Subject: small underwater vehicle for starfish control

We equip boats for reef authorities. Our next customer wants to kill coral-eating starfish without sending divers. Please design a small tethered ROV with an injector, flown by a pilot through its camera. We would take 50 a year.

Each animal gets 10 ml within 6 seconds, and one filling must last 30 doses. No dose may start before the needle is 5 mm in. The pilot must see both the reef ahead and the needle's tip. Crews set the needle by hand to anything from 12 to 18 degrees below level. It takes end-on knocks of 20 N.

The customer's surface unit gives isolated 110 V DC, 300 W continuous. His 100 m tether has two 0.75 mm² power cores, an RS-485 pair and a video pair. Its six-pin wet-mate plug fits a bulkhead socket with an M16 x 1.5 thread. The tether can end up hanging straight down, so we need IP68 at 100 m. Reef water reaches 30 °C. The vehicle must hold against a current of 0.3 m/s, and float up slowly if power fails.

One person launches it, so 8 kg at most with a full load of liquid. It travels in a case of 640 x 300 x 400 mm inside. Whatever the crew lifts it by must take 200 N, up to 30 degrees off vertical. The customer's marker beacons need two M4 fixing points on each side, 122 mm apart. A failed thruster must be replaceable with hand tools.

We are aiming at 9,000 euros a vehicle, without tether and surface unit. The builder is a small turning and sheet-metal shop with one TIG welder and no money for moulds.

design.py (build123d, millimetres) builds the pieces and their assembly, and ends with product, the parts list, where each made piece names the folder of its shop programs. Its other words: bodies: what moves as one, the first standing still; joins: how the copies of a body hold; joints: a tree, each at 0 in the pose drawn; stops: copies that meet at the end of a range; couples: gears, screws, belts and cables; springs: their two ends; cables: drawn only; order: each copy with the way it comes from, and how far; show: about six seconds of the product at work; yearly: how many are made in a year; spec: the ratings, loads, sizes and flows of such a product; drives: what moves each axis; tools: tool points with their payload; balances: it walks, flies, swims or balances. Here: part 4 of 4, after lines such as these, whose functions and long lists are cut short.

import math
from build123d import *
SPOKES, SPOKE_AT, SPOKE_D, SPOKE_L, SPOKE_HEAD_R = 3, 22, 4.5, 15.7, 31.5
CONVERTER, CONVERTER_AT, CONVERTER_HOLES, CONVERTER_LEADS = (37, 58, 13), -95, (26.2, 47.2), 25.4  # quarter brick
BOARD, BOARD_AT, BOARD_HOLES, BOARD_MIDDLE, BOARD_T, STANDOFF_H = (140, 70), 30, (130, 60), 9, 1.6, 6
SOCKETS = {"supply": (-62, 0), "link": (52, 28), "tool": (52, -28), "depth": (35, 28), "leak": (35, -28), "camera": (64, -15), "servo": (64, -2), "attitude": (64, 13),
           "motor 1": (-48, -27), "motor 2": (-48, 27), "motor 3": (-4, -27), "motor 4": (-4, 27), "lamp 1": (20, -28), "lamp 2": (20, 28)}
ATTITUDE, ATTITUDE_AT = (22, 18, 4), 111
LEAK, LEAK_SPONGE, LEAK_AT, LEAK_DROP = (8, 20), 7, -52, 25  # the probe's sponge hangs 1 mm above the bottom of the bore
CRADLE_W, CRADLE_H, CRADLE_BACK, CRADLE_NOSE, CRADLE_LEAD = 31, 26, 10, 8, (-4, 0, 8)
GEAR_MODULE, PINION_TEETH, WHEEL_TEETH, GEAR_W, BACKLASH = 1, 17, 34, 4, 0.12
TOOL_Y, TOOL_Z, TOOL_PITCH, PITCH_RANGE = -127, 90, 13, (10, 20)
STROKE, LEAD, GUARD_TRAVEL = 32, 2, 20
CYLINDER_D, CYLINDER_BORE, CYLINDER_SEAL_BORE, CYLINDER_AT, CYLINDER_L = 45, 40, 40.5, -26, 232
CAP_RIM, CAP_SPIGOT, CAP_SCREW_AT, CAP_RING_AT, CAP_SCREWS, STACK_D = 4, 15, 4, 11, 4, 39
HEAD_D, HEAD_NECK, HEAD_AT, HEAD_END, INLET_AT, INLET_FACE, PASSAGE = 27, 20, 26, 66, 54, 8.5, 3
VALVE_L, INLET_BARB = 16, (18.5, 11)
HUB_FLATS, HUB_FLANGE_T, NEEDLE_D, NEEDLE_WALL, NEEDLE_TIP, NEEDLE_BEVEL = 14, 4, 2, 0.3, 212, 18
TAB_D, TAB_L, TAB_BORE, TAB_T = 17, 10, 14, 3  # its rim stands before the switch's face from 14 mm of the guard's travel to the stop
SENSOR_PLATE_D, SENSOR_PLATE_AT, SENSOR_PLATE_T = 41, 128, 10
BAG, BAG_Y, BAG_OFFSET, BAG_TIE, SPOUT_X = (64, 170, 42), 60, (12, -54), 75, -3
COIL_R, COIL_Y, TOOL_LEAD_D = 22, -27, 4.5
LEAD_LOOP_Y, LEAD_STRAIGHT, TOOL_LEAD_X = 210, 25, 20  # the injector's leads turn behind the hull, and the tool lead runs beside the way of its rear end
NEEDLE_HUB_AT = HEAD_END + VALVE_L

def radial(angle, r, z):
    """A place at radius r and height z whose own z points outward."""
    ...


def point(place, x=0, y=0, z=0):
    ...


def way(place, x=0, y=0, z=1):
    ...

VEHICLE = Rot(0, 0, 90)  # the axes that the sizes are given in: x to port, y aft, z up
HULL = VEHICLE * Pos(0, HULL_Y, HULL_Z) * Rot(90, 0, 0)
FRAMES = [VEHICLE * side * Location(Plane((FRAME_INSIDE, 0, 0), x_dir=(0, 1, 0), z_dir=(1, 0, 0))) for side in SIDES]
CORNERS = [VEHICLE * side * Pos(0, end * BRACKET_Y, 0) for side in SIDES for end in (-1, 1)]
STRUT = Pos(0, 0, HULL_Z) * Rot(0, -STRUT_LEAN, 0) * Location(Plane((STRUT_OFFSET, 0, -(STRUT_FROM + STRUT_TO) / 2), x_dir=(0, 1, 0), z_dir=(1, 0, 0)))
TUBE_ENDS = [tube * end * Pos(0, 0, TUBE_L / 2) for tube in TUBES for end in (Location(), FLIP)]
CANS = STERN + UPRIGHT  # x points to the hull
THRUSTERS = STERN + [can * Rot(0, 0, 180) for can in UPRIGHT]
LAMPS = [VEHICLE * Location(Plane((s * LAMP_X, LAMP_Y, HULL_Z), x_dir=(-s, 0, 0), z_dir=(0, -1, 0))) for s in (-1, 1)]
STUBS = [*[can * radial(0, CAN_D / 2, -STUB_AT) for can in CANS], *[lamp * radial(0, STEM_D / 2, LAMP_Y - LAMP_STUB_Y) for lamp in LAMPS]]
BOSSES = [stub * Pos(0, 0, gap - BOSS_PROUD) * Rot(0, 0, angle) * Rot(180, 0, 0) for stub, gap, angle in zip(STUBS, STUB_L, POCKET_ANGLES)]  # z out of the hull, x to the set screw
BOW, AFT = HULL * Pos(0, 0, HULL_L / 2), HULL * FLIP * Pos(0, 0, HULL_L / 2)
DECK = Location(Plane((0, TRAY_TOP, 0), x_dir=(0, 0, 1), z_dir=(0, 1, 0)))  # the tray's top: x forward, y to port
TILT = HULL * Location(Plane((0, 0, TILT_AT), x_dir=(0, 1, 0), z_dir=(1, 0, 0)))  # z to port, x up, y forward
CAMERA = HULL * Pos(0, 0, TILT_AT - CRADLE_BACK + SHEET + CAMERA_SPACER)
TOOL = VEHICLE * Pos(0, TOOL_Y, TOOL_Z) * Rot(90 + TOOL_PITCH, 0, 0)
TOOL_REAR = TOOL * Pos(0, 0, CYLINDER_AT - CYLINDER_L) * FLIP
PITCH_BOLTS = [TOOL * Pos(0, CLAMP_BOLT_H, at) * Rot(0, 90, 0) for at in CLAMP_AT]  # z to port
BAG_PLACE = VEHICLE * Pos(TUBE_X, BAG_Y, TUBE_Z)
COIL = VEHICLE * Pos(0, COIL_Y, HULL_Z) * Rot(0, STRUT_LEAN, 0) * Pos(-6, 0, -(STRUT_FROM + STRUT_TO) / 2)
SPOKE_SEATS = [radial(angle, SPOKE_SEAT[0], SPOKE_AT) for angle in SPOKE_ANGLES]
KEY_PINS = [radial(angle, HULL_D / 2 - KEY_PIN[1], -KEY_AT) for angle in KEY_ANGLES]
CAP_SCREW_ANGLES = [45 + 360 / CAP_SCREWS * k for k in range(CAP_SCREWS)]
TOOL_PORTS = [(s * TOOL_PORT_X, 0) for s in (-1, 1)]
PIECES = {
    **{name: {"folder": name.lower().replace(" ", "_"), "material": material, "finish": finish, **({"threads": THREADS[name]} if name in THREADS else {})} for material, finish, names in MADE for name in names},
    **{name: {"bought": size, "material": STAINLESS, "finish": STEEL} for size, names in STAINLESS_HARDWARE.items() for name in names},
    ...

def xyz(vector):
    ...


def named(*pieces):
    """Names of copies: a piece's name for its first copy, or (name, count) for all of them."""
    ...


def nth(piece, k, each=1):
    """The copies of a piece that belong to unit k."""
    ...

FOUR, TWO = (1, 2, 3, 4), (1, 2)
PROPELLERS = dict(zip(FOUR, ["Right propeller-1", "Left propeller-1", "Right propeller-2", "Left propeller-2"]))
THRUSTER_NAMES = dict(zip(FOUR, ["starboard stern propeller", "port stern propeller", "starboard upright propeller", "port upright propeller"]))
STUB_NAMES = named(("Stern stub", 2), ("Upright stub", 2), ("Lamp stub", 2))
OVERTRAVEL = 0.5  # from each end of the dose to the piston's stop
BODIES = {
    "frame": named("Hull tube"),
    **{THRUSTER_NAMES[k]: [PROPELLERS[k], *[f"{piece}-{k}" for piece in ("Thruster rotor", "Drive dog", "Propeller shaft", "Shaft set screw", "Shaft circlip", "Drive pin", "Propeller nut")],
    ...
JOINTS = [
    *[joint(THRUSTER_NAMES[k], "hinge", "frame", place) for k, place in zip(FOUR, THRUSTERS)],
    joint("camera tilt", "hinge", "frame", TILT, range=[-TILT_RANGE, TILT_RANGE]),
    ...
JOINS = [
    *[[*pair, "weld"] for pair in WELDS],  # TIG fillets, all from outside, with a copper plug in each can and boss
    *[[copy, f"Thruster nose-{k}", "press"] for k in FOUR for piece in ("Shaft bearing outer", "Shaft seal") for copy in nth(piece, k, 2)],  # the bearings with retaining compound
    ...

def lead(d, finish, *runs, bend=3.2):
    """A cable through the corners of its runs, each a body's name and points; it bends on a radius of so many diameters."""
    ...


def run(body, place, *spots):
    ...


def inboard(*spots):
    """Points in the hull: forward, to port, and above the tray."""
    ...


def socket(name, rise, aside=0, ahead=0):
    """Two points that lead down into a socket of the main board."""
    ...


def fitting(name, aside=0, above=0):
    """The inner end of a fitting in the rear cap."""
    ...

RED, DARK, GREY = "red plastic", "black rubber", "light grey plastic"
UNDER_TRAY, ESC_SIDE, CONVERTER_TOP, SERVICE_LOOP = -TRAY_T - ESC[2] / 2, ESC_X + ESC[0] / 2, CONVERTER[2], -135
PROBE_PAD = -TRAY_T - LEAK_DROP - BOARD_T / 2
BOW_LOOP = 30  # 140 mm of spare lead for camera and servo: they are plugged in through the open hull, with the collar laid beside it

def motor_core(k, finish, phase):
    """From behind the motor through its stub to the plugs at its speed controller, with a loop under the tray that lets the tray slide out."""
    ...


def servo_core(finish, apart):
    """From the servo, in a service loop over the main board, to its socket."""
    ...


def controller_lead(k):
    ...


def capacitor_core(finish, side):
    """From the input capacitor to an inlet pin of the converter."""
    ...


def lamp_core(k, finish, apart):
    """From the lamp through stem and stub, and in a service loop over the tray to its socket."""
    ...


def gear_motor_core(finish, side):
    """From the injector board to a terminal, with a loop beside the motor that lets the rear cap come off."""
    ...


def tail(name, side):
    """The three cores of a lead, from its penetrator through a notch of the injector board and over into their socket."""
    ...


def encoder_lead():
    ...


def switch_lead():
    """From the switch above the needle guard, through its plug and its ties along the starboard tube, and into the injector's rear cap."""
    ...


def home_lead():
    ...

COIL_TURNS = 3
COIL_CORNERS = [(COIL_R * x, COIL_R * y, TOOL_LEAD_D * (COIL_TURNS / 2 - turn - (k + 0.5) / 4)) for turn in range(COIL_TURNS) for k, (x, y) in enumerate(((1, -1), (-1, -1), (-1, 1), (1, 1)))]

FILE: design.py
def tool_lead():
    """From the main board through the rear cap, under the hull, round its coil of spare length and back to the injector."""
    inner, end = fitting("tool"), TOOL_LEAD_D * COIL_TURNS / 2
    coil = lead(TOOL_LEAD_D, GREY, run("frame", COIL, (COIL_R, 30, end), *COIL_CORNERS, (COIL_R, 0, -end)), bend=(COIL_R - 0.05) / TOOL_LEAD_D)
    there = lead(TOOL_LEAD_D, GREY, inboard(*socket("tool", 36)[::-1], (-80, inner[1], 36), (-125, *inner[1:]), (-197, *inner[1:])), run("frame", COIL, (COIL_R, 232, end - 2), (COIL_R, 60, end - 2), (COIL_R, 30, end)))
    back = lead(TOOL_LEAD_D, GREY, run("frame", COIL, (COIL_R, 0, -end), (COIL_R, -20, -end)), run("frame", VEHICLE, (TOOL_LEAD_X, COIL_Y - 20, 186), (TOOL_LEAD_X, LEAD_LOOP_Y, 198), (12, LEAD_LOOP_Y, 166)),
                run("injector pitch", TOOL_REAR, (*TOOL_PORTS[0], LEAD_STRAIGHT), (*TOOL_PORTS[0], -PENETRATOR_END)))
    return {**there, "through": there["through"][:-1] + coil["through"][:-1] + back["through"][1:]}


HOSE_AT = INLET_FACE + INLET_BARB[0]
SPOUT = BAG_PLACE * Pos(SPOUT_X, -BAG[1] / 2 - 11.5, BAG_OFFSET[1])
TOOL_BOARD_TOP, PENETRATOR_END = CYLINDER_AT - CYLINDER_L + CAP_SPIGOT + STANDOFF_H + BOARD_T, 10 - CAP_RIM

# Supply rails and what they feed. The surface unit holds the isolated 110 V DC supply, its 5 A fuse, the insulation monitor that trips it, and the latching stop button that cuts the tether.
#   110 V, 2 A: tether, wet-mate connector, two cores to the isolated converter and its input capacitor. 100 m of tether with cores of 0.75 mm2 (4.7 ohm)
#     leave 101 V at the full load of 195 W, and 94 V at 3.5 A at the converter's rating; the converter works down to 43 V.
#   24 V, 12.5 A (7.5 A drawn): converter, two cores to the main board's XT30 and 10 A fuse; four speed controllers, each behind a 2.5 A fuse and on a
#     three-core lead (24 V, return, pulse), and from each three PTFE cores with bullet plugs to its brushless motor. Each controller holds its motor
#     to the rated 1.6 A, allows the peak of 3 A for half a second at a start, and shuts off when the propeller stalls.
#     The main board starts the motors one by one, half a second apart.
#   12 V, 3 A: step-down on the main board; two lamps (0.25 A each, switched by a MOSFET), camera (0.1 A), and the tool lead (12 V, return, data).
#   5 V, 3 A: step-down on the main board; controller, RS-485 link, tilt servo (pulse, 0.8 A stalled), attitude, depth and leak sensors.
#   Injector board, 12 V from the tool lead: bridge driver (3.6 A) for the gear motor (0.7 A rated, limited to 0.95 A), inputs for its encoder (four cores, 5 V), the home sensor and the proximity switch.
#   The link lead carries RS-485 and video between the connector and the main board. All drives stop 0.5 s after the link is lost.
#   The stern thrusters push above the centre of drag: the controller takes their common thrust back when the attitude sensor reads 10 degrees of pitch.
#   The pilot arms the injector; only then does the proximity switch start a dose.
#   The encoder gives 378 counts a mm: the controller slows down and ends the dose 0.5 mm before the stop, and reports a blocked needle when the counts fail.
CABLES = [
    *[lead(2.2, finish, inboard(fitting("tether", aside, -2), (CONVERTER_AT - CONVERTER_LEADS, aside, fitting("tether", 0, -2)[2]), (CONVERTER_AT - CONVERTER_LEADS, aside, CONVERTER_TOP))) for finish, aside in ((RED, -3), (DARK, 3))],
    capacitor_core(RED, -1), capacitor_core(DARK, 1),
    *[lead(2.5, finish, inboard((CONVERTER_AT + CONVERTER_LEADS, aside, CONVERTER_TOP), (CONVERTER_AT + CONVERTER_LEADS, aside, 30), *socket("supply", 30, aside))) for finish, aside in ((RED, -2.5), (DARK, 2.5))],
    lead(2.5, "blue plastic", inboard(fitting("tether", 0, 3), (-100, 0, 39), (0, 20, 39), *socket("link", 39))),
    *[controller_lead(k) for k in FOUR],
    *[motor_core(k, *core) for k in FOUR for core in ((RED, -1), (DARK, 0), ("yellow plastic", 1))],
    *[lamp_core(k, *core) for k in TWO for core in ((RED, 0.8), (DARK, -0.8))],
    lead(1.6, DARK, inboard(fitting("depth"), (-135, 0, fitting("depth")[2]), (-126, 12, 22), (-40, 16, 32), *socket("depth", 32))),
    lead(1.2, DARK, inboard((LEAK_AT + 8, -LEAK[0] / 2, PROBE_PAD), (LEAK_AT + 8, -14, PROBE_PAD), (LEAK_AT + 8, -37.3, -6), (LEAK_AT + 8, -37.3, 29), (40, -33, 29), *socket("leak", 27))),
    lead(1.6, DARK, inboard((ATTITUDE_AT, 8, ATTITUDE[2]), (ATTITUDE_AT, 8, 22), *socket("attitude", 22))),
    servo_core("orange plastic", -1.05), servo_core(RED, 0), servo_core("brown plastic", 1.05),
    lead(1.6, RED, run("camera tilt", CAMERA, (*CRADLE_LEAD[:2], 0), (*CRADLE_LEAD[:2], -7)),
         inboard((138, -4, 6), (122, -4, 12), (110, -7, 24), (98, -4, 38), (BOW_LOOP, -4, 38), (BOW_LOOP, SOCKETS["camera"][1], 38), *socket("camera", 38))),
    tool_lead(), tail("tool", 1), tail("switch", -1),
    gear_motor_core(RED, -1), gear_motor_core(DARK, 1), encoder_lead(), home_lead(), switch_lead(),
    lead(6, "clear", run("injector pitch", TOOL, (HOSE_AT, 0, INLET_AT - INLET_BARB[1]), (HOSE_AT, 0, 25), (30, -6, -10), (32, -7, -45)), run("frame", SPOUT, (0, -18, 0), (0, 0, 0)), bend=5),
]


# ---- Order of assembly
def put(copies, place=None, travel=20, toward=(0, 0, 1)):
    """One step: the copies come along the place's own z, or along another of its directions."""
    copies = [copies] if isinstance(copies, str) else copies
    return {"put": copies, "from": xyz(way(place, *toward)), "travel": travel} if place else {"put": copies}


def group(name, steps, place, travel, toward=(0, 0, 1)):
    return [{"group": name, "steps": steps}, put(f"@{name}", place, travel, toward)]


def each(copies, places, travel=20, toward=(0, 0, 1)):
    return [put(copy, place, travel, toward) for copy, place in zip(copies, places)]


BACK, SIDEWAYS = (0, 0, -1), (1, 0, 0)
SEATS = [corner * STRUT for corner in CORNERS]


def weldment():
    """The hull's mouths and bosses are finished once its own seams are welded, and before the longer lower tubes go onto the struts' far ends."""
    hull = [put("Hull tube-1"), *each(named(("Hull boss", len(BOSSES))), BOSSES, 15), put(named(("Strut", 4)), VEHICLE, 20, BACK), put(named(("Fin gusset", 2)), VEHICLE), put("Fin-1", VEHICLE)]
    return [*hull, put(named(("Lower tube", 2)), VEHICLE, 40, BACK), put("Cross member-1", VEHICLE, 40, BACK)]


def plug_in(name, n, steps):
    """A thruster or lamp is built on the bench and pushed into boss n; a long driver sets its screw through the hull's open mouth."""
    boss = BOSSES[n - 1]
    return [*group(name, [*steps, put(f"Stub ring-{n}", boss, 15, BACK)], boss, 18), put(f"Stub screw-{n}", boss, 8, SIDEWAYS)]


def tube_end(k):
    end = TUBE_ENDS[k - 1]
    return [*group(f"tube cap {k}", [put(f"Tube cap-{k}"), put(f"Tube ring-{k}", end, 10, BACK)], end, 25), put(f"Tube screw-{k}", end, 15, (0, -1, 0))]


def lamp(k):
    place, n = LAMPS[k - 1], len(CANS) + k
    welded = [put(f"Lamp stem-{k}"), put(STUB_NAMES[n - 1], STUBS[n - 1], 10), put(f"Lamp housing-{k}", place, 10)]
    return plug_in(f"lamp {k}", n, [*welded, *[put(f"{piece}-{k}", place, 25) for piece in ("LED module", "Lamp ring", "Lamp window", "Lamp bezel")]])


def thruster(k):
    place = THRUSTERS[k - 1]
    spokes = [place * seat for seat in SPOKE_SEATS]
    motor = [put([f"Thruster motor-{k}", f"Thruster rotor-{k}"]), put(f"Motor flange-{k}", place), put(nth("Flange screw", k, 2), place), put(f"Drive dog-{k}", place), put(f"Shaft set screw-{k}", place, 10, SIDEWAYS)]
    nose = [put(f"Thruster nose-{k}"), *[put(list(rings), place, 35) for rings in zip(nth("Shaft bearing outer", k, 2), nth("Shaft bearing inner", k, 2))], put(f"Nose ring-{k}", place, 10, BACK),
            put(f"Propeller shaft-{k}", place, 65, BACK), *[put(copy, place, 50) for copy in (f"Shaft circlip-{k}", f"Seal washer-{k}", *nth("Shaft seal", k, 2))],
            *each(nth("Spoke", k, SPOKES), spokes, 10), put(f"Shroud-{k}", place, 30), *each(nth("Spoke screw", k, SPOKES), spokes, 30),
            put(f"Drive pin-{k}", place, 12, SIDEWAYS), put(PROPELLERS[k], place, 25), put(f"Propeller nut-{k}", place, 10)]
    welded = [put(f"Thruster can-{k}"), put(STUB_NAMES[k - 1], STUBS[k - 1], 10)]
    return plug_in(f"thruster {k}", k, [*welded, *group(f"motor {k}", motor, place, 65), *group(f"nose {k}", nose, place, 20)])  # the motor slides in without turning, and stands still while the nose is screwed in


def hull_inside():
    deck, keys = HULL * DECK, lambda end: [end * pin for pin in KEY_PINS]
    cap = [put("Rear cap-1"), *each(nth("Key pin", 1, 2), keys(AFT), 10), put("Hull ring-2", HULL), put("Hull ring-1", HULL), put(named("Tether connector", "Hull penetrator", "Vent plug", "Depth sensor"), AFT),
           put("Heat bridge-1", HULL, 40), {"put": named(("Tray screw", 2)), "path": [xyz(way(HULL, z=40)), [0, 0, -50]]}]
    tray = [put("Tray-1"), {"put": named(("Tie nut", 2)), "path": [xyz(way(HULL, z=-10)), [0, 0, -30]]}, put(named(("Speed controller", 4), "Probe standoff"), deck, 30, BACK),
            put(named(("Board standoff", 6), "Attitude sensor", "Probe nut", "Converter", "Input capacitor"), deck), put(named(("Standoff nut", 6), "Leak probe"), deck, 30, BACK), put("Probe screw-1", deck, 10, BACK),
            put("Main board-1", deck), put(named(("Board screw", 6)), deck), *group("hull cap", cap, AFT, 100), put(named(("Converter screw", 4)), deck, 30, BACK)]
    cradle = [put("Camera cradle-1"), put("Grommet-1", HULL, 20, BACK), put(named(("Camera spacer", 4)), HULL), put("Camera-1", HULL), put(named(("Camera screw", 4)), HULL), put(named(("Camera nut", 4)), HULL, 10, BACK)]
    camera = [put("Camera yoke-1"), put(named("Servo case", "Servo output"), TILT), put(named(("Servo screw", 2)), TILT, 10), *group("cradle", cradle, HULL, 25),
              put("Tilt pivot-1", TILT, 10, BACK), put("Pivot nut-1", HULL, 30), put("Pivot screw-1", TILT, 15, BACK), put("Tilt wheel-1", TILT, 10),
              put(named(("Wheel screw", 2)), TILT, 30), put("Tilt pinion-1", TILT, 10), put("Pinion screw-1", TILT, 10)]
    collar = [put("Front collar-1"), *each(nth("Key pin", 2, 2), keys(BOW), 10), put("Hull ring-4", AFT), put("Hull ring-3", AFT), put("Dome seal-1", BOW, 10),
              *group("camera", camera, BOW, 35), put(named(("Yoke screw", 2)), BOW, 35)]
    return [*group("tray", tray, AFT, 300), *group("collar", collar, BOW, 25), put(named(("Tie screw", 2)), BOW, 70), put("Dome-1", BOW, 45), put("Dome ring-1", BOW, 70)]


def injector():
    screws = [end * radial(angle, 0, 0) for end in (TOOL, TOOL_REAR) for angle in CAP_SCREW_ANGLES]
    front = [put("Injector front cap-1"), put("Rod ring-2", TOOL, 15), put("Rod ring-1", TOOL, 10), put("Cap ring-1", TOOL)]
    motor = [put(named("Gearbox", "Gear motor", "Gear motor shaft")), put("Motor plate-1", TOOL), put(named(("Gear motor screw", 4)), TOOL, 10)]
    rear = [put("Injector rear cap-1"), put("Cap ring-2", TOOL, 10), put(named("Tool penetrator", "Switch penetrator"), TOOL_REAR, 15), put("Button anode-1", TOOL_REAR), put("Button anode screw-1", TOOL_REAR),
            put(named(("Injector standoff", 2)), TOOL, 10), put("Injector board-1", TOOL, 10), put(named(("Injector board screw", 2)), TOOL, 10)]
    cylinder = [put("Injector cylinder-1"), put(named(("Injector clamp", 2)), TOOL, 80)]
    switch = [put("Switch holder-1"), put("Proximity switch-1", TOOL, 10, (0, -1, 0)), put(named(("Switch screw", 2)), TOOL, 10, (0, 1, 0))]
    return [
        put("Bearing seat-1"), *[put([f"Nut bearing outer-{k}", f"Nut bearing inner-{k}"], TOOL, 15) for k in TWO], put("Drive nut-1", TOOL, 55), put("Lock nut-1", TOOL, 40, BACK),
        *group("rod", [put("Rod-1"), put("Rod pin-1", TOOL, 30, SIDEWAYS)], TOOL, 45), *group("front cap", front, TOOL, 80), put(named(("Housing screw", 3), "Home sensor"), TOOL, 25, BACK),
        put("Coupling-1", TOOL, 15, BACK), put("Coupling pin-1", TOOL, 20, SIDEWAYS), put(named(("Pillar", 3)), TOOL, 10, BACK), *group("gear motor", motor, TOOL, 20, BACK),
        put(named(("Pillar screw", 3)), TOOL, 10, BACK), put("Coupling set screw-1", TOOL, 10, SIDEWAYS), *group("cylinder", cylinder, TOOL, 210, BACK), *each(nth("Cap screw", 1, 4), screws[:4], 10),
        *group("rear cap", rear, TOOL_REAR, 30), *each(nth("Cap screw", 2, 4), screws[4:], 10),
        put("Syringe seat-1", TOOL), put(named(("Seat screw", 4)), TOOL), put("Gasket-1", TOOL), *group("piston", [put("Piston-1"), put("Piston ring-1", TOOL, 10)], TOOL, 15),
        put("Barrel-1", TOOL, 85), put("Gasket-2", TOOL, 10), put("Collecting head-1", TOOL, 10), put("Sleeve-1", TOOL, 85), put("Inlet valve-1", TOOL, 10, SIDEWAYS), put("Outlet valve-1", TOOL, 10),
        *group("needle", [put("Needle hub-1"), put("Needle-1", TOOL, 10)], TOOL, 10), put("Guard spring-1", TOOL, 135), *group("guard", [put("Guard-1"), put("Sensing tab-1", TOOL, 25, BACK)], TOOL, 110),
        put(named(("Post", 4)), TOOL, 70), put("Sensor plate-1", TOOL, 95), put(named(("Post screw", 4)), TOOL), put("Guard bush-1", TOOL, 95), put(named(("Bush screw", 2)), TOOL, 15),
        *group("switch", switch, TOOL, 20, (0, 1, 0)), put("Holder screw-1", TOOL, 35), put("Needle cover-1", TOOL, 60),
    ]


def side_frame(k):
    place = FRAMES[k - 1]
    over_bolt = lambda copies: {"put": copies, "path": [[0, 0, 3], xyz(way(place, z=20))]}
    frame = [put(f"Loop-{k}"), put(f"Skid-{k}", VEHICLE, 20, BACK), over_bolt(nth("Skid washer", k, 3)), over_bolt(nth("Skid nut", k, 3)),
             {"put": nth("Skid bolt", k, 3), "path": [[0, 0, -72], xyz(way(place, z=20))]}, put(nth("Frame washer", k, 6), place), put(nth("Blanking screw", k, 2), place),
             put(f"Shoe-{k}", VEHICLE, 20, BACK), put(nth("Shoe screw", k, 3), VEHICLE, 30, BACK)]
    return [*group(f"side frame {k}", frame, place, 30), put(nth("Frame screw", k, 4), place, 25), put(nth("Frame nut", k, 4), place, 10, BACK)]


ORDER = [
    *weldment(), *[step for k in FOUR for step in tube_end(k)], *[step for k in TWO for step in lamp(k)], *[step for k in FOUR for step in thruster(k)], *hull_inside(),
    put(named("Hanger", "Anode"), VEHICLE, 30, BACK), put(named(("Hanger screw", 3), ("Anode screw", 2)), VEHICLE, 20, BACK), *group("injector", injector(), VEHICLE, 90, BACK),
    put(nth("Clamp washer", 1, 2), PITCH_BOLTS[0], 8, BACK), put(named(("Clamp bolt", 2)), PITCH_BOLTS[0], 58, BACK), put(nth("Clamp washer", 2, 2), PITCH_BOLTS[0], 10), put(named(("Clamp nut", 2)), PITCH_BOLTS[0], 10),
    *each(named(("Frame bracket", 4)), SEATS, 10), *each(named(("Nut plate", 4)), SEATS, 8, BACK), *each([nth("Strut screw", k, 2) for k in FOUR], SEATS, 15),
    *side_frame(1), *side_frame(2), put(named("Bag", "Switch plug"), VEHICLE, 30, BACK), {"put": named(("Bag tie", 2), ("Lead tie", 2), "Coil tie"), "in_place": "tied"},
]

DOSE_TURNS = STROKE / LEAD * 360
product = {
    "name": "Starfish-injector ROV",
    "yearly": 50,
    "pieces": PIECES,
    "bodies": BODIES,
    "joins": JOINS,
    "joints": JOINTS,
    "stops": [
        *[{"joint": "injector pitch", "at": pitch - TOOL_PITCH, "between": ["Clamp bolt-2", "Hanger-1"]} for pitch in PITCH_RANGE],
        {"joint": "piston", "at": -OVERTRAVEL, "between": named("Piston", "Syringe seat")}, {"joint": "piston", "at": STROKE + OVERTRAVEL, "between": named("Rod pin", "Injector front cap")},
        {"joint": "guard", "at": 0, "between": named("Sensing tab", "Guard bush")}, {"joint": "guard", "at": GUARD_TRAVEL, "between": named("Guard", "Needle hub")},
    ],

    "couples": [
        {"follows": "tilt pinion", "drive": "camera tilt", "ratio": -WHEEL_TEETH / PINION_TEETH, "between": named("Tilt pinion", "Tilt wheel")},
        {"follows": "piston", "drive": "drive nut", "ratio": LEAD / 360, "between": named("Rod", "Drive nut")},
    ],
    "springs": [{"copy": "Guard spring-1", "from": ["injector pitch", xyz(point(TOOL, z=NEEDLE_HUB_AT + HUB_FLANGE_T))], "to": ["guard", xyz(point(TOOL, z=SENSOR_PLATE_AT - TAB_T))]}],
    "drives": [
        *[{"joint": THRUSTER_NAMES[k], "by": [f"Thruster motor-{k}", f"Thruster rotor-{k}"], "rated": 0.06, "peak": 0.1, "speed": 5500 * 6} for k in FOUR],  # speed unloaded; at the rated torque, less the seals' drag, 7 N near the surface and 5.5 N at 100 m
        {"joint": "camera tilt", "by": named("Servo case", "Servo output"), "rated": 0.11, "peak": 0.32, "speed": 60},
        {"joint": "drive nut", "by": named("Gear motor", "Gear motor shaft"), "rated": 0.2, "peak": 0.27, "speed": 220 * 6},  # 195 N on the piston, and 260 N at the current limit
    ],
    "tools": [{"on": "Needle-1", "at": xyz(point(TOOL, z=NEEDLE_TIP)), "payload_kg": 0.01}],  # one dose of 10 ml
    "balances": True,  # it swims
    "cables": CABLES,
    "order": ORDER,
    "show": [
        {"move": {"camera tilt": 40, **{THRUSTER_NAMES[k]: (-1) ** k * 1080 for k in (3, 4)}}, "seconds": 1.2},
        {"move": {"camera tilt": -20, **{THRUSTER_NAMES[k]: (-1) ** k * 1080 for k in TWO}}, "seconds": 1.2},
        {"move": {"camera tilt": 35, "guard": GUARD_TRAVEL, **{THRUSTER_NAMES[k]: (-1) ** k * 1800 for k in TWO}}, "seconds": 0.8},
        {"move": {"drive nut": DOSE_TURNS}, "seconds": 1.8, "steady": True},
        {"move": {"camera tilt": 0, "guard": 0, **{THRUSTER_NAMES[k]: 0 for k in FOUR}}, "seconds": 1},
        {"move": {"drive nut": 0}, "seconds": 1.2, "steady": True},
    ],
    "spec": {
        "grams": 7000,
        "volts": 110, "watts": 300, "ip": 68,
        "flows": [{"of": "water", "bar": 4, "in": xyz(point(TOOL, HOSE_AT, 0, INLET_AT - INLET_BARB[1] + 1)), "out": xyz(point(TOOL, z=NEEDLE_TIP - 3)), "bore": 1.2}],
        "work": [{"drive": "drive nut", "by": "motor", "out": "piston", "travel": STROKE, "newtons": 120, "rated": 200}],
        "loads": [{"on": "Fin-1", "newtons": 200, "way": [0, 0, 1]}, {"on": "Needle-1", "newtons": 20, "way": xyz(way(TOOL, z=-1))}, {"in": "Barrel-1", "bar": 10}],  # the barrel with its needle blocked
    },
}
